Hello,

We make mobile platforms for small warehouses and shops and sell them from a catalogue, mostly through local installers. We need a six-axis collaborative robot arm with a camera and a gripper. It will stand on the platform's deck, pick small cartons out of a tote and shelve them, next to staff. We also sell the arm bare. Expect 3,000 a year, at a factory cost of €6,000 at most.

The tool flange must carry 5 kg, camera and gripper included, centred 200 mm ahead of it and at least 750 mm from the shoulder. Every joint should reach 180°/s, and the flange should return to within 0.1 mm. On the bare arm the first and last joints must turn 300° each way, the others 150°. The cartons weigh up to 500 g and are 45 to 65 mm wide. They are thin card, some with open windows, and must not be dented. The tote's rim is 150 mm above the deck, and the upper arm must pass over it when level.

The arm must stop when it touches someone (ISO 10218-1). If the power fails at standstill, the load may sink 30 mm at most. Protection is IP54. Complete, it may weigh 35 kg. Our control box gives 48 V, 200 W on average, and CAN. The platform also has 12 V, Ethernet and low-pressure air.

The deck has four M10 threads on a 156 mm circle. The arm's foot must also fit existing stands: four M8 on a 148 mm circle, and two 6 mm pins 146.64 mm apart on a line 10 mm off centre. Tools fit ISO 9409-1-50-4-M6.

We run a machine shop, sheet-metal and welding bays, a paint line, 3D printers and electronics assembly. Our suppliers cover plastics, composites, rubber, springs, forgings, castings, pressings, profiles, gears and motors.

Regards,
Product management

**Design reasoning**

**What 5 kg does to the shoulder**

The hardest case is the arm stretched level. I take an upper arm of 408 mm between axes, a forearm of 376 mm and wrist offsets of 102.5 mm, which gives 886.5 mm from the shoulder to the last wrist axis. With the wrist turned so that the load's centre lies farthest out, it is 1.095 m from the shoulder axis: 49 N x 1.095 m = 54 N m. I estimate the links' own weight at another 64 N m, so the shoulder holds about 118 N m.

A size 32 strain wave gear is rated at 137 N m. The next size down is rated at roughly half that, so it is out. The joint's 207 N m peak leaves 89 N m for acceleration. On an inertia of roughly 10 kg m² that is 9 rad/s², or about 0.35 s to reach 180°/s.

At the first wrist joint the load has a lever of 0.31 m: 49 x 0.31 = 15 N m, plus about 2 N m for the hand itself. A size 17 gear, rated at 24 N m, carries that.

I considered planetary gears, which cost less. One arc minute of play is 0.29 mrad, or 0.26 mm at 886 mm, and that loses the 0.1 mm target on its own.

**One joint, drawn twice**

The cost aim argues for a single joint size used six times. With large joints in the wrist, though, each adds about 3.3 kg near the end of the arm. That takes the whole to 39 kg and adds nearly 80 N m at the shoulder, past the gear's rating. Six tailored joints would be lightest but would multiply the tooling. I settle on two sizes with one layout: 118 mm barrels for base, shoulder and elbow, and 77 mm barrels for the wrist.

From the output end, each joint stacks a flange, a crossed roller bearing, the gear, a frameless motor, the brake, two encoder rings and a drive board, all round a hollow bore. The crossed roller bearing takes tilting and thrust in one row, 13 mm wide in the large joint and 10 mm in the small. The large motor gives 2.4 N m, so 240 N m through 100:1 before losses. Its 4,000 rpm gives 240°/s at the joint.

Joint torque sensors would feel a touch more finely, but six of them strain the cost. The drive boards measure motor current anyway, so contact is sensed from that. But coming down at 180°/s and full reach, the arm needs the same 0.35 s to stop, and the load runs on for 0.6 m. Nothing on the arm reliably tells when staff are near, so wherever they can reach it the controller caps the speed at what measured contact forces allow, which slows the shelving. The contact tests start at 250 mm/s at the load, or 0.23 rad/s, from which the arm can stop in 0.23 / 9 = 0.026 s and 3 mm once it has sensed a touch.

**Holding a load without current**

A disc brake that carries the whole torque needs a strong magnet to keep it open. I use a sprung pin that drops between the nine arms of a star on the motor shaft, so the solenoid only lifts a pin. Six of them draw 3 x 5 + 3 x 2.5 = 22.5 W of the 200 W.

The star is clamped between friction linings and slips under a hard stop. In the large joint it slips at 0.4 x 159 N x 40.6 mm = 2.58 N m, or 258 N m at the output, against 118 N m of load.

The price is lost motion. The motor may turn up to 40° before an arm meets the pin, which is 0.4° at the joint. With the three parallel joints all at their worst, the load sinks 0.0070 x (1,095 + 687 + 311) = 15 mm before the pins catch. The time that the pins take to drop, and any slip of the linings as they catch, add to that. Gear friction aside, the shoulder's linings slip by 0.4° x 118 / (258 - 118) = 0.34°, or 6 mm at the load, which makes 21 mm. Six arms would give the motor 60° of free turn and let the load sink 32 mm, which is too much. Nine leave the pin narrower gaps, with about 9 mm to spare in the large joint and 6 mm in the small.

**Turning a full circle with wires inside**

Slip rings would allow endless turning, but the first joint's would have to pass 42 A peaks as well as CAN. Wires are cheaper. Run straight through the first joint, they would have only about 150 mm to take 360°, or 2.4° per mm. So I lay 3.25 turns of slack, 31 mm in radius, in the hollow under that joint. This adds 2π x 31 x 3.25 = 633 mm and brings the twist to about 0.5° per mm. The last joint gets a smaller coil in the tool end. The four joints between turn 175° each way and need no coil.

The wrist's wire tube has a 10 mm bore, already holding a 3 mm and a 2 mm pair. A 6 mm camera lead and a 4 mm air hose cannot join them, so those run outside in a 20 mm conduit.

**Castings, tubes and seams**

Each housing is a T whose port is wider inside than at its throat, so a steel core cannot be drawn out. I have them gravity cast in A356 round sand cores, then turn the bearing and gear seats in one chucking. Milling from solid would turn most of a block into chips, 18,000 times a year. The motor cases and front plates have no such undercut and are pressure die cast, 9,000 a year in each size. Caps are moulded.

The arm tubes are 6061: 86 mm across with a 5 mm wall, and 75 mm with a 3 mm wall. Under the 5 kg at its farthest the upper one bends by 43,700 N mm x 262 mm / (70,000 x 1.05 million) = 0.16 mrad, and the forearm by 0.20 mrad. Cast links of this length would each need a long sand core. The tubes are bonded to their ends, with pins that set the joint axes parallel.

At each seam the output flange plugs into the next link's neck and is held by radial screws, sixteen M4 or eight M3. Axial screws would have to be reached from inside a closed casting. One screw stands 4° off, so a joint goes on one way only. An O-ring seals the neck, a lip seal the turning gap and a foam gasket the cap.

**Clearing the tote and holding thin card**

Bolted straight to the deck, the arm would have its shoulder at 121.5 mm and its housings' undersides at about 60 mm, far below the rim. A 140 mm pedestal lifts them to about 200 mm. I weld it from two laser-cut plates and a sawn tube, since a casting would need a pattern for a part with no complex shape.

Suction leaks through open windows, and hard jaws dent thin card. Two bought silicone fingers, bent by air at 1 bar, press with 0.6 N m / 0.066 m = 9 N each. At an assumed friction of 0.7 they hold 12.7 N against a carton's 4.9 N. They slide in slots, so the gap between them sets from about 40 to 68 mm. The camera rides beside them: a mast on the deck would have its view blocked by the arm. A length of slotted profile carries the fingers and hides the air hose.

**Putting it together**

Each joint is built and closed up to its support plate on the bench. The arm then grows upward from the base: thread the harness, tighten the seam screws crosswise, stretch the rubber ring over them. Boards, plugs and caps follow, then the gripper and camera. For service, three or four screws free a cap and expose the drive board, and the brake pin's tail can be lifted by hand. The link beyond that joint must rest on a prop first, or the arm falls. A padded prop of adjustable height, rated for 1,000 N, has to come in the box, but isn't in the model yet. Under the level upper arm, 218 mm above the deck and 250 mm from the shoulder, it carries 118 / 0.25 = 470 N.

**Check against the brief**

- Load: met. 118 of 137 N m at the shoulder and 17 of 24 N m at the wrist, with link masses estimated.
- Reach: met, 886.5 mm with the tool pointing down, against 750 mm.
- Speed: met where staff are kept out, 223°/s for large joints and 237°/s for small, against 180°/s. Next to staff, as when shelving, the cap holds the arm slower. Whether that shelves fast enough is still to be asked of the buyer.
- Return within 0.1 mm: to be tested.
- Turning range: met on the bare arm, 360° and 175° each way where 300° and 150° are asked. With the camera fitted, the conduit and camera limit it, and the controller keeps the camera within 100° of its working position.
- Cartons: width met, 45 to 65 mm in a gap of 40 to 68 mm. Grip and denting to be tested.
- Tote rim: met, with about 200 mm under the joint housings for a 150 mm rim. The loose conduit must be tied clear.
- Stop on touch: missed at full speed and reach; at the capped speed, to be tested. Motor current is a coarser sense than torque sensors. ISO 10218-1 as a rule also wants this stop to survive any single fault. With one processor per drive board that isn't shown, and a second channel has to be worked out.
- Power failure: to be tested. The load sinks up to 21 mm, the shoulder's slip included, and the pins' drop time and the other joints' slip may use up the other 9 mm.
- IP54: to be tested. The camera case has open windows, so the camera is ordered with an IP54 housing of its own.
- Mass: met, 29.5 of 35 kg, partly estimated.
- Supply: 48 V and CAN met. The 200 W average is to be tested, and the buyer must say whether the control box can give the 42 A peaks, about 2 kW.
- Deck, stand and tool interfaces: met. The pedestal has four 11 mm holes on 156 mm for M10, the foot four 8.5 mm holes on 148 mm for M8 and two 6 mm pin holes 146.64 mm apart, 10 mm off centre, and the tool flange four M6 on 50 mm round a 63 mm spigot.
- €6,000: not costed, so open until the parts are priced. Two joint sizes, current sensing, castings and a welded pedestal serve it.

Three weak spots are mine. The coils' flex life is unproven and needs a cycling test before release. No joint has a hard stop, so a lost turn count could overwind a coil: the first and last joints still need a stop that allows their 360° each way. The first wrist housing is bonded to the forearm and must be serviced in place.

design.py (build123d, millimetres) builds the pieces and their assembly, and ends with product, the parts list, where each made piece names the folder of its shop programs. Its other words: bodies: what moves as one, the first standing still; joins: how the copies of a body hold; joints: a tree, each at 0 in the pose drawn; stops: copies that meet at the end of a range; couples: gears, screws, belts and cables; cables: drawn only; order: each copy with the way it comes from, and how far; show: about six seconds of the product at work; stands: false if it is held, hung or bolted down; mounted: what a wall, door or bench holds; carries: the load of its use; yearly: how many are made in a year; spec: the ratings, loads, sizes and flows of such a product; drives: what moves each axis; tools: tool points with their payload; tolerances: datums, sizes and fits that matter, by piece. Part 1 of 4:

FILE: design.py
"""Six-axis collaborative arm, 5 kg payload, on its pedestal, with a camera and a two-finger soft gripper."""

import math
from functools import cache

from build123d import *


# ---------------------------------------------------------------- axes
SHOULDER_HEIGHT, SHOULDER_OFFSET = 121.5, 140.5
UPPER_ARM, ELBOW_OFFSET, FOREARM = 408, 121.5, 376
WRIST_OFFSET, FLANGE_OFFSET = 102.5, 94
POSE = (5, -2, 112, 22, 93, 0)  # from upright
# The axes' own ranges. The controller keeps the links apart, the outer conduit slack, and the camera within 100 degrees of this pose.
LIMITS = (360, 175, 175, 175, 175, 360)
RATIO = 100

# ---------------------------------------------------------------- fits and threads
SLIP, FINE, PRESS = 0.025, 0.003, 0.015  # on the radius: play of a pilot, least play of one that centres the gear or is clamped, interference of ground faces
BOND = 0.04  # glue line between machined faces
EDGE, PLATE_EDGE, LEAD_IN = 0.3, 0.5, 0.5  # chamfers: on a cut edge that a hand meets, round a laser-cut plate, at the mouth of a pilot's seat
SHAFT_SEAT, BORE_SEAT = 0.005, 0.012  # on the radius: a bearing ring's tight seat, and the play of a sliding or bonded one
SHIM = 0.2  # under an output bearing's inner ring, picked in steps of 0.02 to make up that ring's width
# Under a motor's rear bearing: picked from 0.1 to 0.55 in steps of 0.05, by that bearing's width and the height of the shaft's shoulder over the front plate.
# It holds the preload spring's room to 0.15 and the motor code ring's gap to 0.15 each way.
ROTOR_SHIM = 0.2
# Under a brake spring: picked from 0.1 to 0.75 in steps of 0.05, by the room that the glued linings, star and washer leave over the circlip.
# It holds the spring's deflection to 0.05 each way. Each brake is then slipped on a torque gauge.
BRAKE_SHIM = 0.4
LINING, LINING_FRICTION = 0.5, 0.4  # on both faces of a brake star, each with its film of glue
CODE_RING, CODE_GAP = 1, 0.5  # an encoder ring's thickness, and the air between it and its sensor
GRIP_SQUEEZE, GRIP_FLANGE, GRIP_SLIT = 0.15, (1.2, 1), 0.6  # rubber lead grips: squeeze on the radius, flange wide and thick, lay-in slit
DOVETAIL = 55  # flank angle of the notch that a port grip is pressed into
SEAM_GAP = 0.5  # between a housing and the neck that turns against it
STRETCH = 0.975  # a seam ring's free bore, as a share of its neck
GASKET, GASKET_GAP = 3, 2  # closed-cell foam, free and squeezed
CORD, CORD_GROOVE = 1.5, (0.9, 1.9, 1.2)  # a seam's O-ring, and its groove: from the flange's end, wide, deep
SEAL_NOSE = (2, 4)  # the O-ring rides on a nose, so much inside the flange's pilot and so long, and passes the neck's screw holes untouched
SEAL_LEAD = (0.6, 30)  # lead-in of the nose's bore: on the radius, and its angle
BOARD = 1.6
BEND = 3.4  # a lead's bend radius in diameters
PITCH = {2: 0.4, 2.5: 0.45, 3: 0.5, 4: 0.7, 5: 0.8, 6: 1, 8: 1.25}
CLEAR = {2: 2.4, 2.5: 2.9, 3: 3.4, 4: 4.5, 5: 5.5, 6: 6.6, 8: 9}
CAP_HEAD = {2: (3.8, 1.5), 2.5: (4.5, 2), 3: (5.5, 2.5), 4: (7, 3), 5: (8.5, 4), 6: (10, 5), 8: (13, 6)}  # ISO 4762: head, key
BUTTON_HEAD = {2.5: (4.7, 1.4, 1.5), 3: (5.7, 1.65, 2), 4: (7.6, 2.2, 2.5), 6: (10.5, 3.3, 4), 8: (14, 4.4, 5)}  # ISO 7380: head, height, key
SUNK_HEAD = {3: 5.6, 4: 7.5}  # DIN 965
LOW, HIGH = (Align.CENTER, Align.CENTER, Align.MIN), (Align.CENTER, Align.CENTER, Align.MAX)
FLIP, ALONG_X = Rot(180, 0, 0), Rot(0, 90, 0)


class Sizes:
    """A list of named sizes."""

    def __init__(self, **sizes):
        vars(self).update(sizes)


def polar(r, angle, z=0):
    return (r * math.cos(math.radians(angle)), r * math.sin(math.radians(angle)), z)


def bolt_circle(r, count, start=0, z=0):
    return [polar(r, start + 360 * k / count, z) for k in range(count)]


# ---------------------------------------------------------------- board connectors, all keyed and side entry
LARGE_POWER = Sizes(sold="2-pole power connector, 7.2 mm pitch, 45 A", poles=2, pitch=7.2, pin=2.8, wide=15.7, high=8.2, deep=10, grip=5, grams=3)
LARGE_MOTOR = Sizes(sold="3-pole motor connector, 3.5 mm pitch, 30 A", poles=3, pitch=3.5, pin=1.8, wide=12, high=6, deep=9, grip=4, grams=1.5)
SMALL_POWER = Sizes(sold="2-pole power connector, 3 mm pitch, 12 A", poles=2, pitch=3, pin=1.3, wide=7, high=4.6, deep=6, grip=3, grams=0.5)
SMALL_MOTOR = Sizes(sold="3-pole motor connector, 3 mm pitch, 12 A", poles=3, pitch=3, pin=1.3, wide=10, high=4.6, deep=6, grip=3, grams=0.7)
CAN_PLUG = Sizes(sold="3-pole locking signal connector JST GH, 1.25 mm pitch, 1 A", poles=3, pitch=1.25, wide=7, high=4.25, deep=4.05, grip=2.5, grams=0.2)
BRAKE_PLUG, TOOL_PLUG, ENCODER_PLUG = (
    Sizes(sold=f"{n}-pole signal connector JST SH, 1 mm pitch, 1 A", poles=n, pitch=1, wide=n + 2, high=2.9, deep=4.25, grip=2, grams=0.1) for n in (2, 4, 6))

# ---------------------------------------------------------------- joint modules
# A module's z is its axis, from the output (below) to the cap (above); x is the axis of its side port.
LARGE = Sizes(
    name="Large", joints=(1, 2, 3), rated=137, peak=207, speed=223, pitch=SHOULDER_OFFSET,
    r=59, step=1, mouth=-65.5, port_r=56.5, blend=4.5, band=9, band_r=57, lip=(57, 3.5),
    wave=(-62.5, -57, -38, -28, -36.5, -52, -58),  # height of the barrel's step, every 30 degrees from the port
    slant_z=44.2, slant=14, top=80, cap_r=(59.6, 58), cap_edge=5, cap_relief=1.2, bead=(60.8, 3), cap_wall=2.5,
    post_r=46.5, posts=4, post_start=45, post_m=3, cap_screw=8, cap_seat=77.7, cap_well=3.4,
    mark_at=62.9, mark_screw=(3, 5),
    neck_r=54.5, spigot_r=50, lap=1.5, seam_m=4, seam_screw=12, seam_n=16, seam_at=4, seam_torque=3,
    bore_r=55.4, room_r=52, window=4, cup_room=44,
    nut_r=52, nut_pitch=1, nut=6.5, relief=2, spanner=(48.5, 3, 2.5),
    cross=(35, 50, 13), roller=(42.1, 4.9), out_seal=(40, 45, 4), disc=(39.5, 3.2), nip=0.04, dish=(35, -63), shim_r=40,
    gear=32, teeth_r=40.6, spline_r=55, spline=14, cup=23.8, spline_pcr=50, spline_n=12, spline_start=0, spline_m=5, spline_screw=30,
    boss=(13, 26.5, 7), boss_pcr=20, boss_n=8, boss_m=8, boss_screw=20, washer=1.5,
    wave_web=7, wave_pcr=16.2, wave_n=6, wave_m=3, wave_screw=12, gear_dowel=(4, 30, 7), gear_dowel_at=105, tie_screw=8, ties_at=(195, 345),
    plate=3, case_flange=4, sleeve_r=45.5, lobe_r=3.6, in_seal=(20, 23.5, 4), front=(20, 26, 7), rear=(15, 21, 7), hub_wall=3, coaxial=0.025,
    stator_r=42.5, gap_r=31.5, rotor_bore=25.5, stack=23, winding=5.5, rim=2.2, shaft_bore=12,
    tube=(9, 10), tube_seat=10, tube_seal=(10, 13, 4), tail=(10, 13.5, 4), tail_lip=0.8, output_code=(10, 15.5), motor_code=(17.5, 23),
    hub_r=17.5, hub_flat=16.7, hub_flange=(23, 1.5), clip=(16.5, 1.5, 3.3), clip_gap=0.65, thrust=(24, 1), star=(23.5, 29.5, 2), star_arm=(9, 4.5),
    brake_spring=Sizes(bore=17.75, wide=5.75, strip=0.5, free=1.5, fitted=0.85, newtons=159), brake_shim_r=22.5,  # 147 to 160 N from 0.8 to 1.1
    preload_spring=Sizes(bore=19.4, wide=1.45, strip=0.5, turns=3, waves=4, free=2.9, fitted=2, newtons=178),
    pin_at=28, pin_r=2.5, pull=(1, 1.2), solenoid=(7.5, 15), nose_r=4.5, ears=(11.5, 1.5), ear_screw=5,
    support=3, plate_dowel=(3, 8), board_r=53, standoff=6, stud=8, reader=(43, 22, 30, 7), reader_m=2.5, bridge=(20, -26), gap_pad=(18, 26, 5.5),
    power=LARGE_POWER, motor=LARGE_MOTOR, power_d=5, can_d=2.5, motor_d=5, lead_r=37, lead_at=234, plug_way=(36.5, 9, 7), gallery=49.5, board_hole=12)
SMALL = Sizes(
    name="Small", joints=(4, 5, 6), rated=24, peak=34, speed=237, pitch=WRIST_OFFSET,
    r=38.5, step=0.7, mouth=-47.5, port_r=36.5, blend=5, band=7.5, band_r=37, lip=None,
    wave=(-44.5, -39.5, -30, -31, -38, -43.5, -44.5),
    slant_z=29.2, slant=15, top=55, cap_r=(38.7, 36.5), cap_edge=2, cap_relief=1.8, bead=(40, 3), cap_wall=2,
    post_r=30.5, posts=3, post_start=60, post_m=2.5, cap_screw=5, cap_seat=52.6, cap_well=2.8,
    mark_at=42.5, mark_screw=(2.5, 5),
    neck_r=35, spigot_r=32, lap=1, seam_m=3, seam_screw=10, seam_n=8, seam_at=3.2, seam_torque=1.3,
    bore_r=35, room_r=32.5, window=5, cup_room=27.5,
    nut_r=34, nut_pitch=0.75, nut=5.5, relief=1.5, spanner=(31, 2.5, 2.5),
    cross=(20, 32.5, 10), roller=(26, 3.8), out_seal=(24, 28, 3), disc=(24, 2.1), nip=0.015, dish=(19, -46), shim_r=24,
    gear=17, teeth_r=21.6, spline_r=34, spline=6.5, cup=21.4, spline_pcr=30.5, spline_n=12, spline_start=15, spline_m=3, spline_screw=18,
    boss=(7.5, 16.5, 3.5), boss_pcr=12, boss_n=6, boss_m=5, boss_screw=12, washer=1.2,
    wave_web=3.5, wave_pcr=10.25, wave_n=4, wave_m=2, wave_screw=6, gear_dowel=(2.5, 18, 5), gear_dowel_at=210, tie_screw=6, ties_at=(120, 330),
    plate=2.5, case_flange=3, sleeve_r=27.5, lobe_r=2.8, in_seal=(12.5, 15, 3), front=(12.5, 16, 4), rear=(8.5, 13, 5), hub_wall=1.9, coaxial=0.02,
    stator_r=25, gap_r=17.5, rotor_bore=13, stack=14, winding=4, rim=1.6, shaft_bore=6.6,
    tube=(5, 6), tube_seat=7, tube_seal=(6, 8, 3), tail=(6, 9, 4), tail_lip=0, output_code=(6, 10), motor_code=(11.5, 15.5),
    hub_r=11, hub_flat=10.3, hub_flange=(15.5, 1), clip=(10.5, 1, 2.4), clip_gap=0.55, thrust=(16.7, 0.6), star=(15.5, 20, 1.5), star_arm=(6, 3),
    brake_spring=Sizes(bore=11.2, wide=5.3, strip=0.3, free=1, fitted=0.55, newtons=46), brake_shim_r=15,  # 38 to 47 N from 0.5 to 0.8
    preload_spring=Sizes(bore=11.4, wide=1.45, strip=0.35, turns=2, waves=3, free=2.1, fitted=1.2, newtons=62),
    pin_at=19, pin_r=1.75, pull=(0.8, 0.8), solenoid=(5, 9.5), nose_r=3, ears=(8, 1.2), ear_screw=4,
    support=2, plate_dowel=(2.5, 6), board_r=33.5, standoff=5, stud=6, reader=(28, 13, 18, 4), reader_m=2, bridge=(14.5, -15), gap_pad=(11, 15, 4.5),
    power=SMALL_POWER, motor=SMALL_MOTOR, power_d=3, can_d=2, motor_d=2.5, lead_r=22, lead_at=240, plug_way=(22, 7.8, 5.2), gallery=31, board_hole=7)
STAR_ARMS, SOLENOID_AT, READER_AT, PLATE_DOWEL_AT, SIGNAL_D = 9, 180, 120, 30, 1.5
SENSOR, SENSOR_SLOT, READER_PEG = (2.2, 3), 4.5, (2, 1.5, 4.5)  # a peg: across, long, and how far beyond its screw
TUBE_COLLAR, SILL = (1.5, 0.8), 2.5  # a wire tube's collar, wide and thick; the bevel where the harness leaves a port
# The sleeve that takes a wrist motor's lead past the brake star: its place, and its sizes
GUIDE = Sizes(r=23.3, at=235, wall=1.1, play=0.1, slit=2.2, foot=2, flange=(1.2, 1), ribs=(1.2, 8), end_play=0.3, draft=0.5)
SEAM_KEY = 4  # one seam screw stands so many degrees off, so that a module goes on one way only
DRAFT = math.tan(math.radians(1))

for s in (LARGE, SMALL):  # the stack of a module, as heights on its axis
    s.shoulder = s.mouth - s.band
    s.port = s.pitch + s.shoulder
    s.neck_top = s.mouth - SEAM_GAP + s.lap  # the neck runs on under the housing's rim, so that its screws stand 1.5 diameters from its end
    s.stop_z = s.shoulder + s.seam_at - s.seam_m / 2 - 1.2  # where the flange's pilot stops in the neck
    s.seal_r, s.flange_z = s.spigot_r - SEAL_NOSE[0], s.stop_z - SEAL_NOSE[1]
    s.throat_r, s.throat_z = s.seal_r - 1, s.flange_z - 2.5  # a neck's cored throat runs straight past the O-ring's bore
    s.thread_z = s.mouth + 0.2 + s.lap
    s.groove_z = (s.flange_z + CORD_GROOVE[0], s.flange_z + sum(CORD_GROOVE[:2]))
    s.cross_z = s.mouth + s.nut
    s.disc_z = s.cross_z + s.cross[2]
    s.seat_z = s.disc_z - s.nip
    s.cup_z = s.disc_z + s.disc[1]
    s.spline_z = s.cup_z + s.cup
    s.plate_z = s.spline_z + s.spline
    s.case_z = s.plate_z + s.plate
    s.shaft_z = s.spline_z + s.wave_web
    s.front_z = s.plate_z + s.in_seal[2] + 0.5
    s.stack_z = s.front_z + s.front[2] + 1.5
    s.stack_top = s.stack_z + s.stack
    s.floor_z = s.stack_top + s.winding + 1.5
    s.rear_z = s.stack_top + 0.3 + ROTOR_SHIM
    s.hub_z = s.rear_z + s.rear[2]
    s.wall_z = s.hub_z + s.preload_spring.fitted + 1.2
    s.clip_z = s.wall_z + s.clip_gap
    s.thrust_z = s.clip_z + s.clip[1] + BRAKE_SHIM + s.brake_spring.fitted
    s.star_z = s.thrust_z + s.thrust[1] + LINING
    s.code_z = s.star_z + s.star[2] + LINING + s.hub_flange[1]
    s.tail_z = s.code_z - TUBE_COLLAR[1] - s.tail[2]
    s.shaft_end = s.tail_z - s.tail_lip - 0.5  # the tail bearing stops in the brake hub, on a step or a lip
    s.pilot_top = s.cup_z + s.boss[2] - 1
    s.tube_z = s.pilot_top - s.tube_seat
    s.way_z = s.dish[1] + 2  # where the harness leaves the output flange
    s.support_z = s.code_z + CODE_RING + CODE_GAP
    s.deck_z = s.support_z + s.support
    s.board_z = s.deck_z + s.standoff
    s.board_top = s.board_z + BOARD
    s.post = s.cap_seat - 2 - s.board_top
    s.stroke = s.star[2] + 0.5
    s.rotor_shim, s.brake_shim = (s.rear[0], s.rear[0] + 1.25, ROTOR_SHIM), (s.hub_r, s.brake_shim_r, BRAKE_SHIM)
    s.way_at = GUIDE.at if s is SMALL else s.lead_at  # where the motor's lead leaves its case
    s.lining = (s.hub_r + 0.1, s.hub_flange[0], LINING)
    s.slip = round(LINING_FRICTION * s.brake_spring.newtons * sum(s.lining[:2]) / 1000, 2)  # N m, on both linings
    # Each lead: connector, diameter, where it rises through the board, the way it heads, its run to the plug.
    s.leads = {
        "centre power": (s.power, s.power_d, (0, 0.55 * s.power_d), 90, BEND * s.power_d),
        "port power": (s.power, s.power_d, (s.gallery, s.power_d + 1), 180, BEND * s.power_d),
        "centre CAN": (CAN_PLUG, s.can_d, (-1, -s.can_d), 230, s.board_hole),
        "port CAN": (CAN_PLUG, s.can_d, (s.gallery, -s.power_d - 1), 180, s.board_hole),
        "motor": (s.motor, s.motor_d, polar(s.lead_r, s.lead_at)[:2], 0, BEND * s.motor_d),
        "encoder": (ENCODER_PLUG, SIGNAL_D, polar(s.reader[0] - 2, READER_AT)[:2], 23, 5.5),
        "brake": (BRAKE_PLUG, SIGNAL_D, (-s.pin_at, 2 * s.solenoid[0] + 0.5), 0, s.solenoid[0] + 0.5)}

# ---------------------------------------------------------------- caps
RIB_PITCH, RIB_GAP, RIB_FIELD, RIB_COUNT, CAP_PANEL, CAP_EYE = 6, 2.8, 52, 17, (36, 64, 86), 6
BEAD_EDGE = 1.2
CAP_FACET = (33.5, 24)  # the wrist caps' side facets: where they meet the top, and their lean

# ---------------------------------------------------------------- arm
ARM_PORT, MARK_AT, MARK_SCREW = 70, 66.5, LARGE.mark_screw
COLLAR, COLLAR_RIM, COLLAR_CROWN, COLLAR_NECK, COLLAR_TIP, COLLAR_PCR, COLLAR_WELL = 28, 6, 28, (46.5, 24), 44.5, 48.5, 7.5
COLLAR_ANGLES = [quarter + side for quarter in (0, 90, 180, 270) for side in (-15, 15)]
COLLAR_SEAT, COLLAR_M, COLLAR_SCREW, COLLAR_FLOOR, COLLAR_PILOT, ARM_THROAT = 8, 4, 16, 3, (44, 3), 42
COLLAR_PIN, COLLAR_PIN_AT, COLLAR_PIN_HOLE = (5, 12), polar(49.5, 45), 6.5  # clocks the collar and backs its screws' friction
UPPER_R, FORE_R, TRIM = 43, 37.5, 2.5
UPPER_WALL, FORE_WALL, FORE_SPIGOT, FORE_SEAT, FORE_THROAT, TRIM_SEAT = 5, 3, 22, 34.8, 29.5, 36
# Keys set the shoulder, elbow and wrist axes parallel while the tubes are bonded, and take their torsion with the bond
UPPER_KEY, UPPER_KEY_AT = (3, 12), (UPPER_R - UPPER_WALL / 2, 0)
FORE_KEY, FORE_KEY_AT, KEY_PLAY = (2, 6), 1.25, 0.03
UPPER_TUBE = UPPER_ARM - 2 * (ARM_PORT + COLLAR_FLOOR)
BEND_END, BEND_TOP = 68, ELBOW_OFFSET + LARGE.shoulder
BEND_FULL = 0.57  # how full its back is; 0.55 is an ellipse
BEND_WALLS = (LARGE.port_r - LARGE.throat_r, 5.5, 4, 7.5)
BEND_MARK = (57.4, 42.7, 60)  # the elbow's zero mark in the throat: x, z, and its lean from z
FORE_TUBE = FOREARM - BEND_END - SMALL.port

# ---------------------------------------------------------------- base and pedestal
FOOT_R, FOOT, BASE_R = 85, 21, 55.5
FOOT_PCR, FOOT_M, FOOT_HOLE, FOOT_PIN, FOOT_PINS = 74, 8, 8.5, 6, [(side * 146.64 / 2, -10) for side in (-1, 1)]
FOOT_HOLES = bolt_circle(FOOT_PCR, 4, 45)
SPOT_FACE = (18, 1)
SOCKET_Y, SOCKET_Z, SOCKET_BOSS, SOCKET_HOLE, SOCKET_SCREWS, PLUG_LENGTH = -76, 20, (36, 38), 20, 23, 66
SOCKET_ROOT = SOCKET_BOSS[0] + 1.2  # the drafted boss where it leaves the foot
BASE_FLOOR, BASE_ROOM, SOCKET_THREAD = 8, LARGE.throat_r, (3, 5.5)
EARTH_AT, EARTH_BOSS, EARTH_THREAD, EARTH_WASHER = (10, 0, 14), 10, (4, 6), (2.15, 4, 0.5)
EARTH_HOLE = 4.3  # hole in the palm
EARTH_B = 8  # palm width
EARTH_T = 1.6  # palm thickness
EARTH_L = 18  # length overall
EARTH_TUBE = 4.2  # tube diameter
EARTH_INNER = 2.6  # tube bore
EARTH_BARREL = 7  # tube length for the crimp
CLIP = Sizes(d=12, wide=10, band=1.2, bend=1, hole=4.4, screw=14, end=19)  # the P-clip that holds the harness in the base
CLIP_SQUEEZE, CLIP_LEADS = 0.3, {"power": 1.7, "CAN": -3}  # the rubber grip in it: its squeeze on the radius, and where each lead lies
CLIP_AT, CLIP_LEGS = (-CLIP.screw, -33, SOCKET_Z - CLIP.d / 2 - CLIP.band), 2 * CLIP.band + 0.2
PIN_GRIP = 0.02  # a dowel's press hole is reamed so much under size
PEDESTAL, PEDESTAL_PLATE, COLUMN_R = 140, 10, 55
COLUMN_WALL, PEDESTAL_BORE, SOLE_R, SOLE_PCR, SOLE_HOLE = 4, 40, 95, 78, 11
SOLE_HOLES = bolt_circle(SOLE_PCR, 4)

# ---------------------------------------------------------------- tool end: flange to ISO 9409-1-50-4-M6
TOOL_R, TOOL_SPIGOT, TOOL_RECESS, TOOL_PCR, TOOL_PIN, TOOL_PIN_AT = 37.5, (31.5, 7), (15.75, 6), 25, 6, 225
TOOL_HOLES = bolt_circle(TOOL_PCR, 4)
TOOL_SOCKET_R, TOOL_SOCKET_Z, TOOL_SPOT_FACE, TOOL_MARK = TOOL_R - 0.6, 22, 12, (15, 34.5)
TOOL_SEAM = (31.4, 0.6, 0.4)  # the fine groove round the drum: height, wide, deep
TOOL_SEAM_EDGE = 0.2  # chamfer on both its lips
TOOL_SPACER, TOOL_SPACER_SEAT, TOOL_BOARD_SCREW = (1.35, 2.5, 3), (5.2, 0.5), (2.5, 10)
TOOL_THREAD, TOOL_BOARD_THREAD, TOOL_SOCKET_M, TOOL_SOCKET_PITCH = (6, 7), (2.5, TOOL_BOARD_SCREW[1] - BOARD - TOOL_SPACER[2]), 8, 0.5
TOOL_FLOOR, TOOL_LEDGE, TOOL_BOARD_R, TOOL_LINE_R = 11, (21.5, 15), 28.8, 29.5
TOOL_BOARD_HOLES = [polar(25.3, angle) for angle in (45, 150, 300)]
TOOL_SPACER_Z = TOOL_LEDGE[1] - TOOL_SPACER_SEAT[1]
TOOL_BOARD_TOP = TOOL_SPACER_Z + TOOL_SPACER[2] + BOARD
TOOL_LEADS = {"power": (SMALL_POWER, SMALL.power_d, (0, -4), 90, 18), "CAN": (CAN_PLUG, SMALL.can_d, (-4, -1), -10, 19)}
# The tool socket's eight wires end in two plugs, so that each passes the socket's threaded hole
TOOL_LINES = [(TOOL_PLUG, SIGNAL_D, tuple(Vector(TOOL_LINE_R, side * 4.2).rotate(Axis.Z, TOOL_PIN_AT))[:2], TOOL_PIN_AT - 180, 13) for side in (-1, 1)]
TIE, TIE_SLOT, TIE_BACK = (2.5, 1), (4.5, 2), 6.5  # a lead's tie, its slots in the tool board, and how far behind the plug

# ---------------------------------------------------------------- the harness's slack coils, in the base for J1 and in the tool end for J6
# Heights are over the base's sole and the tool flange's face. The power pair winds from low to high (r, z), with the CAN pair inside it.
# The run-in (x, y, z) leads each pair there from its grip; the run-out (r, z at each step) narrows and rises into the wire tube.
COIL_TURNS, COIL_STEP = 3.25, 45
COILS = {
    1: Sizes(module_z=SHOULDER_HEIGHT, hand=1, low=(31, 27.5), high=(31, 45), run_out=[(24.5, 45.5), (15, 50), (8.5, 56.5), (6, 64), (4.5, 71.5)],
             run_in={"power": [(18, 7.5, 25.5), (15, 22.5, 27)], "CAN": [(5, -9, 21), (13.5, 10, 24.5)]}),
    6: Sizes(module_z=FLANGE_OFFSET, hand=-1, low=(19, 25.5), high=(16.5, 36), run_out=[(14, 36.5), (10.5, 40), (6.5, 46), (4, 50.5), (3, 57)],
             run_in={"power": [(-1.5, -5.5, 24), (-16, -13, 24.5), (-28, 0, 27)], "CAN": [(-2, -2, 20.5), (-8, 6, 24)]})}
DISH_EDGE = 1  # chamfer on the rim of an output flange's dish, which a coil slides over

# ---------------------------------------------------------------- camera and gripper, below the flange's face
BRACKET_R, BRACKET, BRACKET_LIP, TONGUE = 38, 7, 3, (-63, 60)
POST, POST_LENGTH, POST_SEAT, POST_SLOT = 30, 146, 1.5, (8, 2.2, 16.5, 9)
POST_THREAD, POST_POCKET = (8, 15), (POST + 0.2, POST + 0.2, 2.1)
PLATE_SIZE, PLATE_CORNER, PLATE_SLOT, FINGER_AT = (36, 136, 10), 10, (18, 44), 42
PLATE_SLOT_AT = 40
PLATE_Z = -BRACKET + 2 * POST_SEAT - POST_LENGTH  # top of the finger plate
FINGER_ROOT, FINGER_LENGTH, FINGER_RIBS, FINGER_CURL = (34, 26, 14), 66, 5, (-8, 25)
CASE_LOW, CASE_HIGH, CASE_WIDE, CASE_Z, CASE_CORNER = (-120, -45), (-107, -65), 78, (-42, -7.5, 98), 6
CASE_WINDOW, CASE_LUG, GLAND_AT = (42, 23), (16, 2.5, 13), (-84, -19)
CASE_WALL, CAMERA_PLATE, CAMERA, CAMERA_X, PILLAR_M = 2.5, 5, (25, 54, 95), -89, 6
CASE_FILLET, CASE_ROUND, CASE_ROOT = CASE_WALL / 2, 1.5 * CASE_WALL, 0.8  # inside and outside of a corner between walls, and the root of a boss
PILLARS, CASE_BOSSES = [(-55, side * 17) for side in (-1, 1)], [(x, side * 29) for x in (-111, -54) for side in (-1, 1)]
CAMERA_SCREWS, LENSES = [(CAMERA_X + side * 8, 0) for side in (-1, 1)], [(CAMERA_X, side * 15) for side in (-1, 1)]
HOSE_D, HOSE_X, HOSE_Z, TEE_X, TEE_DROP, TEE_ARM = 4, -73, -27, -11, 8, 11  # the air hose runs in the case and in a slot of the post
CONDUIT_D, STRAP, STRAP_HEAD = 20, (4.8, 1.3), (5, 8, 7.6)


# ================================================================ shared features
def chamfered(points):
    """A line of (r, z) points; a third number breaks that corner by so much."""
    line = []
    for k, point in enumerate(points):
        corner = Vector(*point[:2])
        if len(point) == 2:
            line.append(point)
            continue
        for other in (points[k - 1], points[(k + 1) % len(points)]):
            cut = corner + (Vector(*other[:2]) - corner).normalized() * point[2]
            line.append((cut.X, cut.Y))
    return line


def half_section(outside, inside=None):
    """The section of a round piece between two lines that both rise along z."""
    inside = inside or [(0, outside[0][1]), (0, outside[-1][1])]
    with BuildSketch(Plane.XZ) as section:
        Polygon(*chamfered([*outside, *inside[::-1]]), align=None)
    return section.sketch


def make_ring(inner, outer, height):
    with BuildPart() as ring:
        revolve(half_section([(outer, 0), (outer, height)], [(inner, 0), (inner, height)]), Axis.Z)
    return ring.part


def rim_break(r, size):
    """What a chamfer takes off the rim of a round end at z = 0."""
    with BuildPart() as chip:
        revolve(half_section([(r + size, -2 * size), (r + size, 0)], [(r - size, 0)]), Axis.Z)
    return chip.part


def make_shim(bore, r, thickness):
    return make_ring(bore + 0.05, r, thickness)


def thread_depth(m, engaged):
    return math.ceil(2 * (engaged + 1.6 * PITCH[m])) / 2


@cache
def tapped(m, engaged):
    """The room of a blind tapped hole below z = 0, for a screw that goes in so far."""
    core, depth = (m - PITCH[m]) / 2, thread_depth(m, engaged)
    drilled = depth + 2 * PITCH[m]
    with BuildPart() as hole:
        revolve(half_section([(core, -drilled), (core, -depth), (m / 2, -depth), (m / 2, 0)], [(0, -drilled - 0.6 * core), (0, 0)]), Axis.Z)
    return hole.part


@cache
def reamed(d, depth):
    """The room of a blind reamed hole below z = 0."""
    with BuildPart() as hole:
        Cylinder(d / 2, depth, align=HIGH)
        Cylinder(d / 2 - 0.1, depth + 1, align=HIGH)
    return hole.part


def slant_plane(s, offset=0):
    lean = math.radians(s.slant)
    return Plane((0, 0, s.slant_z), x_dir=(math.cos(lean), 0, math.sin(lean)), z_dir=(-math.sin(lean), 0, math.cos(lean))).offset(offset)


def seam_places(s, r):
    """The radial screws that hold an output flange in the neck of the next link; z points outward."""
    return [Rot(0, 0, 360 * (k + 0.5) / s.seam_n + SEAM_KEY * (k == 0)) * Pos(r, 0, s.shoulder + s.seam_at) * ALONG_X for k in range(s.seam_n)]


def neck_lines(s):
    """Outside and bore of the neck that takes a module's output flange: the O-ring's bore, its lead-in, the stop and the pilot's seat"""
    wide, angle = SEAL_LEAD
    return ([(s.neck_r, s.shoulder), (s.neck_r, s.neck_top)],
            [(s.seal_r, s.flange_z - 0.5), (s.seal_r, s.stop_z - wide / math.tan(math.radians(angle))), (s.seal_r + wide, s.stop_z), (s.spigot_r, s.stop_z),
             (s.spigot_r, s.neck_top - 0.5), (s.spigot_r + 0.5, s.neck_top)])


@cache
def neck(s):
    with BuildPart() as stub:
        revolve(half_section(neck_lines(s)[0]), Axis.Z)
    return stub.part


@cache
def neck_room(s):
    """The neck's bore with its countersunk holes."""
    head, shank = SUNK_HEAD[s.seam_m] / 2 + 0.15, s.seam_m / 2 + 0.1
    with BuildPart() as hole:
        revolve(half_section([(shank, -5), (shank, shank - head), (head + 1, 1)]), Axis.Z)
    with BuildPart() as room:
        revolve(half_section(neck_lines(s)[1]), Axis.Z)
        with Locations(*seam_places(s, s.neck_r)):
            add(hole.part)
    return room.part


def port_place(s):
    """Where the module that plugs into a housing's port stands."""
    return Pos(s.pitch, 0, 0) * ALONG_X


def spline_holes(s, z=0):
    return bolt_circle(s.spline_pcr, s.spline_n, s.spline_start, z)


def post_holes(s, z=0):
    return bolt_circle(s.post_r, s.posts, s.post_start, z)


def boss_holes(s, z=0):
    return bolt_circle(s.boss_pcr, s.boss_n, 0, z)


def reader_holes(s, z=0, beyond=0):
    return [tuple(Vector(s.reader[2] + beyond, side * s.reader[3], z).rotate(Axis.Z, READER_AT)) for side in (-1, 1)]


def ear_holes(s, z=0):
    return [tuple(Vector(s.pin_at, side * s.ears[0], z).rotate(Axis.Z, SOLENOID_AT)) for side in (-1, 1)]


def tie_holes(s, z=0):
    """The two screws that hold front plate and motor case together, one way round only."""
    return [polar(s.spline_pcr, angle, z) for angle in s.ties_at]


def gear_dowel_hole(s, z=0):
    """The dowel that lines up the screw holes of housing, circular spline, front plate and motor case."""
    return polar(s.spline_pcr, s.gear_dowel_at, z)


def plate_dowel_holes(s, z=0):
    return bolt_circle(s.post_r, 2, s.post_start + PLATE_DOWEL_AT, z)


def fore_key(x):
    """Where a key stands on a spigot of the forearm; z points outward."""
    return Pos(x, FORE_SEAT - BOND, 0) * Rot(-90, 0, 0)


# ================================================================ housings
def waist(s):
    """What is taken off the barrel below its wavy step."""
    heights = s.wave[::-1] + s.wave[1:-1]

    def loop(r, levels):
        return Wire([Edge.make_spline([polar(r, 180 + 30 * k, z) for k, z in enumerate(levels)], periodic=True, parameters=list(range(13)))])

    rows = [loop(s.r + 2 * s.step, [s.mouth - 20] * 12), loop(s.r + 2 * s.step, [z + 2 * s.step for z in heights]),
            loop(s.r - 3 * s.step, [z - 3 * s.step for z in heights]), loop(s.r - 4 * s.step, [s.mouth - 15] * 12)]
    with BuildPart() as cut:
        add(Solid.make_loft(rows, ruled=True))
        Cylinder(s.r - s.step, 4 * s.r, rotation=(0, 0, 180), mode=Mode.SUBTRACT)
    return cut.part


@cache
def housing_skin(s, port, stock=0):
    """The T: barrel, blended port, wavy step and the slanted seat of the cap."""
    with BuildPart() as skin:
        with Locations((0, 0, s.mouth - stock)):
            Cylinder(s.r, s.top - s.mouth, align=LOW, rotation=(0, 0, 180))
        with BuildSketch(Plane.YZ):
            Circle(s.port_r)
        extrude(amount=port + stock)
        fillet(skin.edges().filter_by(lambda e: e.geom_type not in (GeomType.CIRCLE, GeomType.LINE)), s.blend)
        add(waist(s), mode=Mode.SUBTRACT)
        split(bisect_by=slant_plane(s, stock - GASKET_GAP), keep=Keep.BOTTOM)
    return skin.part


def housing_bore(s):
    """Ring nut thread, its relief, bearing seat, room for the cup, spline seat and motor room"""
    groove, seat_end, bearing, spline = s.cross_z - 0.6 + s.relief, s.case_z + s.case_flange, s.cross[1] + FINE, s.spline_r + FINE
    return [(s.nut_r, s.mouth), (s.nut_r, groove - s.relief), (s.nut_r + 0.2, groove - s.relief), (s.nut_r + 0.2, groove), (bearing, groove, 0.4),
            (bearing, s.disc_z), (s.cup_room, s.disc_z), (s.cup_room, s.spline_z), (spline, s.spline_z), (spline, seat_end - 1),
            (s.bore_r, seat_end + 1), (s.bore_r, s.top)]


@cache
def port_room(s, throat, start, end):
    """The cored hollow of the port. Below the cable window the barrel's wall runs on through it"""
    with BuildPart() as room:
        revolve(ALONG_X * half_section([(s.room_r, 0), (s.room_r, start - s.room_r + throat), (throat, start), (throat, end)]), Axis.X)
        revolve(Rot(0, 0, 180) * half_section([(s.r + 0.5, -2 * s.r), (s.r + 0.5, s.window, SILL)]), Axis.Z, mode=Mode.SUBTRACT)
    return room.part


def spline_engaged(s):
    return s.spline_screw - s.spline - s.plate - s.case_flange


def mouth_band(s):
    """The turned band round a large barrel's mouth, with both its edges broken."""
    r, top, waist_r = s.lip[0], s.mouth + s.lip[1], s.r - s.step
    run_out = EDGE + s.step + 0.2
    return [(r - EDGE, s.mouth), (r, s.mouth + EDGE), (r, top), (waist_r - EDGE, top), (waist_r - EDGE + run_out, top + run_out)]


@cache
def barrel_room(s):
    with BuildPart() as room:
        revolve(Rot(0, 0, 180) * half_section(housing_bore(s)), Axis.Z)
        with Locations(*spline_holes(s, s.spline_z)):
            add(tapped(s.spline_m, spline_engaged(s)))
        with Locations(gear_dowel_hole(s, s.spline_z)):
            add(reamed(s.gear_dowel[0] - PIN_GRIP, s.gear_dowel[2]))
        with Locations((0, 0, s.mouth)):  # the next link's neck turns in this recess
            Cylinder(s.neck_r + SEAM_GAP, s.lap, align=LOW, rotation=(0, 0, 180))
        if s.lip:
            revolve(Rot(0, 0, 180) * half_section([(s.r + 1, s.mouth)], mouth_band(s)), Axis.Z)
    return room.part


def neck_throat(s):
    """Radius and start of the narrow part of a port that takes an output flange."""
    return s.throat_r, s.pitch + s.throat_z


def port_mark(s):
    """The spot face of the zero mark screw on top of a port, between cap and seam ring."""
    return Pos(s.mark_at, 0, s.port_r - 0.1)


def mark_seat(s):
    return BUTTON_HEAD[s.mark_screw[0]][0] + 0.3


def make_neck_housing(s):
    """Housing of J1, J5 and J6: the port takes a neighbouring module's output flange."""
    with BuildPart() as housing:
        add(housing_skin(s, s.port))
        with Locations(port_place(s)):
            add(neck(s))
            add(neck_room(s), mode=Mode.SUBTRACT)
        add(port_room(s, *neck_throat(s), s.pitch), mode=Mode.SUBTRACT)
        add(barrel_room(s), mode=Mode.SUBTRACT)
        with Locations(port_mark(s)):
            Cylinder(mark_seat(s) / 2, 3, align=LOW, mode=Mode.SUBTRACT)
            if s is LARGE:
                add(tapped(*s.mark_screw), mode=Mode.SUBTRACT)
            else:  # tapped through, beyond the O-ring's way; the screw goes in with sealant
                Cylinder(s.mark_screw[0] / 2, s.port_r - s.throat_r + 1, align=HIGH, mode=Mode.SUBTRACT)
    return housing.part


ARM_PORT_ROOM = (ARM_THROAT, ARM_PORT - 17)
ARM_MARK = Pos(MARK_AT, 0, LARGE.port_r)
COLLAR_HOLES = [polar(COLLAR_PCR, angle) for angle in COLLAR_ANGLES]


def make_arm_housing():
    """Housing of J2 and J3: the port takes a collar of the upper arm."""
    with BuildPart() as housing:
        add(housing_skin(LARGE, ARM_PORT))
        add(port_room(LARGE, *ARM_PORT_ROOM, LARGE.pitch), mode=Mode.SUBTRACT)
        add(barrel_room(LARGE), mode=Mode.SUBTRACT)
        with Locations(Pos(ARM_PORT, 0, 0) * ALONG_X):
            Cylinder(COLLAR_PILOT[0], COLLAR_PILOT[1] + 1, align=HIGH, mode=Mode.SUBTRACT)
            Cone(COLLAR_PILOT[0], COLLAR_PILOT[0] + LEAD_IN, LEAD_IN, align=HIGH, mode=Mode.SUBTRACT)
            add(rim_break(LARGE.port_r, EDGE), mode=Mode.SUBTRACT)
            with Locations(*COLLAR_HOLES):
                add(tapped(COLLAR_M, COLLAR_SCREW - COLLAR_SEAT), mode=Mode.SUBTRACT)
            with Locations(COLLAR_PIN_AT):
                add(reamed(COLLAR_PIN[0], COLLAR_PIN_HOLE), mode=Mode.SUBTRACT)
        with Locations(ARM_MARK):
            add(tapped(*MARK_SCREW), mode=Mode.SUBTRACT)
    return housing.part


FORE_PORT_ROOM = (FORE_THROAT, SMALL.port - 4)


def fore_spigot(start):
    """The spigot that is bonded into an end of the forearm tube"""
    r = FORE_SEAT - BOND
    return [(r, start), (r, start + FORE_SPIGOT - 0.6), (r - 0.6, start + FORE_SPIGOT)]


def make_forearm_housing():
    """Housing of J4: the port ends in a spigot for the forearm tube."""
    with BuildPart() as housing:
        add(housing_skin(SMALL, SMALL.port))
        revolve(ALONG_X * half_section(fore_spigot(SMALL.port)), Axis.X)
        add(port_room(SMALL, *FORE_PORT_ROOM, SMALL.pitch), mode=Mode.SUBTRACT)
        add(barrel_room(SMALL), mode=Mode.SUBTRACT)
        with Locations(fore_key(SMALL.port + FORE_KEY_AT)):
            add(reamed(*FORE_KEY), mode=Mode.SUBTRACT)
    return housing.part


# ================================================================ caps, gaskets and rings
def cap_body(s, inset=0):
    """The cap's drafted drum with its round edge, or the room inside it."""
    low, high = s.slant_z - 20, s.top - s.cap_relief - inset
    with BuildPart() as drum:
        with Locations((0, 0, low)):
            Cone(s.cap_r[0] - inset, s.cap_r[1] - inset, high - low, align=LOW)
        fillet(drum.edges().sort_by(Axis.Z)[-1], max(s.cap_edge - inset, 0.6))
        if s is SMALL:  # a raised crown, and a facet on each side
            with Locations((0, 0, high)):
                Cone(s.cap_r[1] - 2.2 - 1.4 * inset, s.cap_r[1] - 2.7 - 1.4 * inset, s.cap_relief, align=LOW)
            for turn in (90, 270):
                with Locations(Rot(0, 0, turn) * Pos(CAP_FACET[0], 0, s.top) * Rot(0, 90 - CAP_FACET[1], 0) * Pos(0, 0, -inset)):
                    Box(40, 60, 10, align=LOW, mode=Mode.SUBTRACT)
    return drum.part


@cache
def cap_room(s):
    """The hollow of a cap, round its screw bosses"""
    with BuildPart() as room:
        add(cap_body(s, s.cap_wall))
        with Locations(*post_holes(s, s.cap_seat - 2)):
            Cone(s.cap_well + 1.8, s.cap_well + 2.2, 5, align=LOW, mode=Mode.SUBTRACT)
    return room.part


def cap_ribs(s):
    """The large cap's ribs, with a plain panel in the middle and an eye round each screw."""
    with BuildSketch(Plane.XY.offset(s.top - s.cap_relief)) as ribs:
        Circle(RIB_FIELD)
        with GridLocations(RIB_PITCH, 1, RIB_COUNT - 1, 1):
            Rectangle(RIB_GAP, 2 * RIB_FIELD, mode=Mode.SUBTRACT)
        across, short, long = (size / 2 for size in CAP_PANEL)
        Polygon((across, -short), (across, short), (0, long), (-across, short), (-across, -short), (0, -long), align=None)
        with Locations(*post_holes(s)):
            Circle(CAP_EYE)
    return ribs.sketch


def make_cap(s):
    with BuildPart() as cap:
        Cone(s.bead[0] + 0.6, s.bead[0] - 0.8, s.top, align=LOW)  # the bead along the rim
        split(bisect_by=slant_plane(s, s.bead[1]), keep=Keep.BOTTOM)
        fillet(cap.faces().sort_by(Axis.Z)[-1].edges(), BEAD_EDGE)
        add(cap_body(s))
        split(bisect_by=slant_plane(s))
        if s is LARGE:
            extrude(cap_ribs(s), s.cap_relief)
        add(cap_room(s), mode=Mode.SUBTRACT)
        with Locations(*post_holes(s, s.cap_seat)):
            Cylinder(CLEAR[s.post_m] / 2, 2, align=HIGH, mode=Mode.SUBTRACT)
            Cone(s.cap_well, s.cap_well + 0.2, 4, align=LOW, mode=Mode.SUBTRACT)
        if s is SMALL:  # the screws stand in notches of the crown
            with Locations((0, 0, s.top - s.cap_relief)), PolarLocations(s.post_r + 3, s.posts, s.post_start):
                Box(6, 2 * s.cap_well - 0.4, 3, align=LOW, mode=Mode.SUBTRACT)
    return cap.part


def make_cap_gasket(s):
    stretch = 1 / math.cos(math.radians(s.slant))
    with BuildPart() as gasket:
        with BuildSketch():
            Ellipse(s.r * stretch, s.r)
            Ellipse(s.bore_r * stretch, s.bore_r, mode=Mode.SUBTRACT)
        extrude(amount=GASKET)
    return gasket.part


def make_seam_ring(s):
    return make_ring(STRETCH * s.neck_r, s.band_r, s.band - 0.3)


def make_forearm_ring():
    return make_ring(TRIM_SEAT - 0.2, FORE_R, TRIM)


# ================================================================ turned and stamped pieces of a module
def output_flange_lines(s):
    rim, shoulder, seat, pilot, bore = s.mouth - SEAM_GAP - 0.1, s.cross_z - SHIM, s.cross[0] + SHAFT_SEAT, s.boss[0] - FINE, s.tube[1] + BORE_SEAT
    nose = s.seal_r - 2 * SLIP
    outside = [(nose, s.flange_z, 0.3), (nose, s.stop_z), (s.spigot_r - FINE, s.stop_z, 0.4),
               (s.spigot_r - FINE, rim, 0.3), (s.out_seal[0], rim), (s.out_seal[0], shoulder, 0.5), (seat, shoulder),
               (seat, s.seat_z, 0.5), (pilot, s.seat_z), (pilot, s.pilot_top, 0.4)]
    return outside, [(s.dish[0], s.flange_z, DISH_EDGE), (s.dish[0] - 3, s.dish[1]), (bore, s.dish[1], s.way_z - s.dish[1]), (bore, s.pilot_top, 0.4)]


def boss_engaged(s):
    return s.boss_screw - s.washer - s.boss[2] - s.disc[1]


def seam_engaged(s):
    return s.seam_screw + 0.2 - s.neck_r + s.spigot_r


def make_output_flange(s):
    with BuildPart() as flange:
        revolve(half_section(*output_flange_lines(s)), Axis.Z)
        with Locations((0, 0, s.groove_z[0])):
            add(make_ring(s.seal_r - CORD_GROOVE[2], s.seal_r, CORD_GROOVE[1]), mode=Mode.SUBTRACT)
        with Locations(*boss_holes(s, s.seat_z)):
            add(tapped(s.boss_m, boss_engaged(s)), mode=Mode.SUBTRACT)
        with Locations(*seam_places(s, s.spigot_r)):
            add(tapped(s.seam_m, seam_engaged(s)), mode=Mode.SUBTRACT)
    return flange.part


def ring_nut_lines(s):
    low, seal, hub = s.thread_z - s.lap, s.cross_z - 1 - s.out_seal[2], s.out_seal[1] + 1.2
    return ([(hub, low), (hub, s.thread_z), (s.nut_r, s.thread_z), (s.nut_r, s.cross_z, 0.6)],
            [(s.out_seal[0] + 1, low), (s.out_seal[0] + 1, seal), (s.out_seal[1], seal), (s.out_seal[1], s.cross_z, 0.5)])


def spanner_holes(s):
    return bolt_circle(s.spanner[0], 4, 0, s.thread_z)


def make_ring_nut(s):
    with BuildPart() as nut:
        revolve(half_section(*ring_nut_lines(s)), Axis.Z)
        with Locations(*spanner_holes(s)):  # for a pin socket
            Cylinder(s.spanner[1] / 2, s.spanner[2], align=LOW, mode=Mode.SUBTRACT)
    return nut.part

def wire_tube_lines(s):
    """It goes in last, from the rear, with a removable retaining compound, and is pushed out that way with its code ring on to open the joint."""
    bore, r, collar, under, top = s.tube[0], s.tube[1] - FINE, s.tube[1] + TUBE_COLLAR[0], s.code_z - TUBE_COLLAR[1], s.code_z + CODE_RING
    return ([(r - 0.4, s.tube_z), (r, s.tube_z + 1.5), (r, under), (collar, under), (collar, s.code_z), (r, s.code_z), (r, top, 0.2)],
            [(bore, s.tube_z, 0.4), (bore, top, 0.4)])


def make_wire_tube(s):
    with BuildPart() as tube:
        revolve(half_section(*wire_tube_lines(s)), Axis.Z)
    return tube.part


def make_boss_disc(s, r, thickness):
    """The disc that clamps the output bearing's inner ring, or the washer ring inside the flexspline."""
    with BuildPart() as disc:
        with BuildSketch():
            Circle(r)
            Circle(s.boss[0] + 0.15, mode=Mode.SUBTRACT)
            with Locations(*boss_holes(s)):
                Circle(CLEAR[s.boss_m] / 2, mode=Mode.SUBTRACT)
        extrude(amount=thickness)
    return disc.part


def make_clamp_disc(s):
    return make_boss_disc(s, *s.disc)


def make_cup_washer(s):
    return make_boss_disc(s, s.boss[1], s.washer)


def motor_shaft_lines(s):
    front, rear, rotor = s.front[0] + SHAFT_SEAT, s.rear[0] + SHAFT_SEAT, s.rotor_bore - BOND
    abut, seal = s.front_z + s.front[2], s.shaft_z + s.tube_seal[2] + 0.3
    outside = [(front, s.shaft_z, 0.5), (front, abut), (front + 1.1, abut), (front + 1.1, abut + 0.5), (rotor + 1.5, abut + 0.5), (rotor + 1.5, s.stack_z),
               (rotor, s.stack_z),
               (rotor, s.stack_top, 0.5), (rear + 1.3, s.stack_top), (rear + 1.3, s.rear_z - ROTOR_SHIM), (rear, s.rear_z - ROTOR_SHIM), (rear, s.shaft_end, 0.4)]
    return outside, [(s.tube_seal[1], s.shaft_z, 0.3), (s.tube_seal[1], seal), (s.shaft_bore, seal), (s.shaft_bore, s.shaft_end, 0.3)]


def make_motor_shaft(s):
    with BuildPart() as shaft:
        revolve(half_section(*motor_shaft_lines(s)), Axis.Z)
        with Locations(*bolt_circle(s.wave_pcr, s.wave_n, 0, s.shaft_z)):
            add(tapped(s.wave_m, s.wave_screw - s.wave_web), rotation=(180, 0, 0), mode=Mode.SUBTRACT)
    return shaft.part


def front_plate_lines(s):
    """Outside: rim, the rib that centres the motor case, web and hub. Inside: the seats of seal and bearing."""
    pilot, rib, web, top = s.stator_r + BOND - FINE, s.stator_r - s.rim + 0.5, s.case_z + 1.5, s.front_z + s.front[2]
    hub, seat = s.front[1] + s.hub_wall, s.front[1] - SHAFT_SEAT
    outside = [(s.spline_r, s.plate_z, 0.5), (s.spline_r, s.case_z), (pilot, s.case_z), (pilot, web + 2, 0.4), (rib + 0.1, web + 2), (rib, web),
               (hub + 0.3, web), (hub, top)]
    return outside, [(s.in_seal[1], s.plate_z, 0.3), (s.in_seal[1], s.front_z), (seat, s.front_z), (seat, top, 0.4)]


def make_front_plate(s):
    with BuildPart() as plate:
        revolve(half_section(*front_plate_lines(s)), Axis.Z)
        with Locations(*spline_holes(s, s.case_z)):
            Hole(CLEAR[s.spline_m] / 2)
        with Locations(*tie_holes(s, s.case_z)):  # tapped
            Hole(s.post_m / 2)
        with Locations(gear_dowel_hole(s, s.case_z)):
            Hole(s.gear_dowel[0] / 2 + 0.1)
    return plate.part


def motor_case_lines(s):
    """Outside: flange, sleeve and the brake's well. Inside: stator seat, room for the windings and the rear bearing's hub."""
    flange, bore, hub, spring = s.case_z + s.case_flange, s.stator_r + BOND, s.rear[1] + s.hub_wall, s.hub_z + s.preload_spring.fitted
    rim, ledge = s.sleeve_r - DRAFT * (s.support_z - flange), s.stator_r - s.rim + 0.8
    outside = [(s.spline_r - 0.2, s.case_z), (s.spline_r - 0.2, flange), (s.sleeve_r, flange), (rim, s.support_z), (rim - 2.2, s.support_z), (rim - 2.7, s.wall_z)]
    inside = [(bore, s.case_z, 0.4), (bore, s.stack_top), (ledge, s.stack_top), (ledge - 0.4, s.floor_z), (hub + 0.4, s.floor_z), (hub, s.stack_top + 1),
              (s.rear[1] + BORE_SEAT, s.stack_top + 1, 0.4), (s.rear[1] + BORE_SEAT, spring), (s.hub_r + 0.4, spring), (s.hub_r + 0.4, s.wall_z)]
    return outside, inside


def case_lobes(s, stock=0):
    """Ribs along the sleeve that take the posts and the support plate's dowels."""
    flange = s.case_z + s.case_flange
    high = s.support_z + stock - flange
    with BuildPart() as lobes:
        with BuildSketch(Plane.XY.offset(flange)):
            for count, start in ((s.posts, s.post_start), (2, s.post_start + PLATE_DOWEL_AT)):
                with PolarLocations(s.post_r - 2.5, count, start):
                    SlotCenterToCenter(5, 2 * (s.lobe_r + 0.8 * DRAFT * high))
        extrude(amount=high, taper=0.8)
        Cylinder(s.sleeve_r - 1.6, 2 * s.top, mode=Mode.SUBTRACT)
    return lobes.part


def make_motor_case(s):
    with BuildPart() as case:
        revolve(half_section(*motor_case_lines(s)), Axis.Z)
        add(case_lobes(s))
        with Locations(*spline_holes(s, s.case_z + s.case_flange)):
            Hole(CLEAR[s.spline_m] / 2, s.case_flange)
        with Locations(*post_holes(s, s.support_z)):
            add(tapped(s.post_m, 2 * s.post_m), mode=Mode.SUBTRACT)
        with Locations(*tie_holes(s, s.case_z + s.case_flange)):
            Hole(CLEAR[s.post_m] / 2, s.case_flange)
        with Locations(gear_dowel_hole(s, s.case_z + s.case_flange)):
            Hole(s.gear_dowel[0] / 2 + 0.1, s.case_flange)
        with Locations(*plate_dowel_holes(s, s.support_z)):
            add(reamed(s.plate_dowel[0] - PIN_GRIP, s.plate_dowel[1] - s.support), mode=Mode.SUBTRACT)
        with BuildSketch(Plane.XY.offset(s.support_z)), Locations(polar(s.plug_way[0], s.way_at)):  # the motor's plug passes here
            SlotCenterToCenter(*s.plug_way[1:], rotation=s.way_at + 90)
        extrude(amount=s.stack_top - 1 - s.support_z, mode=Mode.SUBTRACT)
    return case.part


def brake_hub_lines(s):
    """Outside: circlip groove, journal of the star, flange and the code ring's pilot. Inside: the seats of shaft and tail bearing."""
    (flange, thick), pilot, groove, neck = s.hub_flange, s.motor_code[0] - FINE, s.clip_z + s.clip[1] + 0.1, s.hub_z + s.preload_spring.fitted
    bore, seat, step, rim, floor = s.rear[0] + SHAFT_SEAT - PRESS, s.tail[1] - SHAFT_SEAT, s.tail_z - s.tail_lip, s.output_code[1] + 0.5, s.code_z - 0.5
    outside = [(s.rear[0] + 1.3, s.hub_z), (s.rear[0] + 1.3, neck - 0.4), (s.hub_r, neck + 0.2), (s.hub_r, s.clip_z), (s.clip[0], s.clip_z), (s.clip[0], groove),
               (s.hub_r, groove), (s.hub_r, s.code_z - thick), (flange, s.code_z - thick), (flange, s.code_z), (pilot, s.code_z),
               (pilot, s.code_z + CODE_RING, 0.2), (rim, s.code_z + CODE_RING), (rim, floor)]
    lip = [(s.tail[1] - 1, step), (s.tail[1] - 1, s.tail_z)] if s.tail_lip else []
    return outside, [(bore, s.hub_z, 0.3), (bore, step), *lip, (seat, s.tail_z), (seat, floor, 0.3)]


def make_brake_hub(s):
    with BuildPart() as hub:
        revolve(half_section(*brake_hub_lines(s)), Axis.Z)
        with Locations((0, 0, s.star_z - 0.1)), PolarLocations(s.hub_flat + 2, 2):  # flats that drive the thrust washer
            Box(4, 2 * s.hub_r, 10, align=HIGH, mode=Mode.SUBTRACT)
    return hub.part


def make_thrust_washer(s):
    """Keyed to the hub, so that spring and circlip never rub."""
    with BuildPart() as washer:
        with BuildSketch() as bore:
            Circle(s.hub_r + 0.1)
            Rectangle(2 * s.hub_flat + 0.2, 3 * s.hub_r, mode=Mode.INTERSECT)
        Cylinder(*s.thrust, align=LOW)
        extrude(bore.sketch, s.thrust[1], mode=Mode.SUBTRACT)
    return washer.part


def make_brake_star(s):
    """Light, with short stout arms: the pin stops it dead."""
    (root, tip, thickness), (wide, narrow) = s.star, s.star_arm
    with BuildPart() as star:
        with BuildSketch() as outline:
            with PolarLocations(0, STAR_ARMS, SOLENOID_AT + 180 / STAR_ARMS):  # the pin stands over a gap
                Polygon((root - 1, -wide / 2), (tip, -narrow / 2), (tip, narrow / 2), (root - 1, wide / 2), align=None)
            Circle(root)
            fillet(outline.vertices().filter_by(lambda v: abs(v.Y) > 0.01), 1)
            Circle(s.hub_r + 0.1, mode=Mode.SUBTRACT)
        extrude(amount=thickness)
    return star.part


def lead_at_plate(s, name):
    """Where a lead, already in its bend, passes the support plate."""
    kind, _, rise, heading, run = s.leads[name]
    up = max(0, s.deck_z - 1 - (s.board_top + kind.high / 2 - run))
    return Vector(*rise) + polar(run - math.sqrt(run ** 2 - up ** 2), heading)


def motor_way(s, z=0):
    """Where the motor's lead passes the support plate; x points outward."""
    return Pos(0, 0, z) * Pos(polar(GUIDE.r, GUIDE.at) if s is SMALL else lead_at_plate(s, "motor")) * Rot(0, 0, s.way_at)


def make_lead_guide(s):
    """Walls the motor's lead off from the brake star. Its foot fills the plug's way in the motor case, its top stands in the support plate,
    which holds it down by two ribs, and the case's wall shuts its lay-in slit."""
    (way_r, long, wide), bore, high = s.plug_way, s.motor_d / 2 + GUIDE.play, s.support_z - s.wall_z
    middle, (ledge, thick) = way_r - GUIDE.r, GUIDE.flange
    back = middle + wide / 2 - GUIDE.play
    with BuildSketch() as channel:
        Circle(bore)
        Rectangle(wide, GUIDE.slit, align=(Align.MIN, Align.CENTER))
    with BuildPart() as guide:
        with BuildSketch(Plane.XY.offset(-GUIDE.foot)), Locations((middle, 0)):
            SlotCenterToCenter(long, wide - 2 * GUIDE.play, rotation=90)
        extrude(amount=GUIDE.foot + thick)
        with BuildSketch(), Locations((middle, 0)):  # rests on the floor of the brake's well
            RectangleRounded(wide / 2 + ledge, long, 0.8, align=(Align.MAX, Align.CENTER))
        extrude(amount=thick)
        extrude(channel.sketch, GUIDE.foot, both=True, mode=Mode.SUBTRACT)
        Cone(bore + 0.7, bore, GUIDE.foot, align=HIGH, mode=Mode.SUBTRACT)
        with BuildSketch(Plane.XY.offset(thick)):
            Circle(bore + GUIDE.wall)
            with Locations((back, 0)):
                Rectangle(wide, long, align=(Align.MIN, Align.CENTER), mode=Mode.SUBTRACT)
            add(channel.sketch, mode=Mode.SUBTRACT)
        extrude(amount=high + s.support + GUIDE.end_play - thick, taper=GUIDE.draft)
        with BuildSketch(Plane.XY.offset(thick)):
            Rectangle(*GUIDE.ribs)
            Rectangle(wide, 2 * bore + GUIDE.wall, mode=Mode.SUBTRACT)
        extrude(amount=high - GUIDE.end_play - thick, taper=GUIDE.draft)
    return guide.part


def centre_opening(s, more=0, reach=None):
    """The support plate's middle hole, with the slot for the sensors."""
    with BuildSketch() as opening:
        Circle(s.tube[0] + more)
        with Locations(Rot(0, 0, READER_AT)):
            RectangleRounded(reach or s.motor_code[1], SENSOR_SLOT, 0.8, align=(Align.MIN, Align.CENTER))
    return opening.sketch


def harness_notch(s, more=0):
    """The dovetail in the support plate's rim that the port's leads come up through."""
    with BuildSketch() as notch:
        with Locations(Pos(s.sleeve_r - more, 0) * Rot(0, 0, -90)):
            Trapezoid(4 * s.power_d + 8 + 2 * more / math.tan(math.radians(DOVETAIL / 2)), s.board_r - s.sleeve_r + 4 + more, DOVETAIL,
                      align=(Align.CENTER, Align.MIN))
        fillet(notch.vertices(), 1.5 + more)
    return notch.sketch


def make_support_plate(s):
    """Covers brake and code rings, carries solenoid, reading head and lead grips, and takes the bridge's heat."""
    with BuildPart() as plate:
        with BuildSketch() as outline:
            Circle(s.board_r + 0.8)
            add(harness_notch(s), mode=Mode.SUBTRACT)
            with Locations(motor_way(s)):  # the motor's lead is laid in from the rim
                Circle(s.motor_d / 2 + 1.25, mode=Mode.SUBTRACT)
                Rectangle(s.board_r, s.motor_d + 0.2, align=(Align.MIN, Align.CENTER), mode=Mode.SUBTRACT)
            fillet(outline.vertices().filter_by(lambda v: math.hypot(v.X, v.Y) > s.board_r), 1.5)
            add(centre_opening(s), mode=Mode.SUBTRACT)
            for spots, d in ((post_holes(s), CLEAR[s.post_m]), (plate_dowel_holes(s), s.plate_dowel[0] + KEY_PLAY),
                             ([polar(s.pin_at, SOLENOID_AT)], 2 * s.nose_r), (ear_holes(s), s.post_m),
                             (reader_holes(s), s.reader_m), (reader_holes(s, 0, READER_PEG[2]), READER_PEG[0])):
                with Locations(*spots):
                    Circle(d / 2, mode=Mode.SUBTRACT)
        extrude(amount=s.support)
    return plate.part
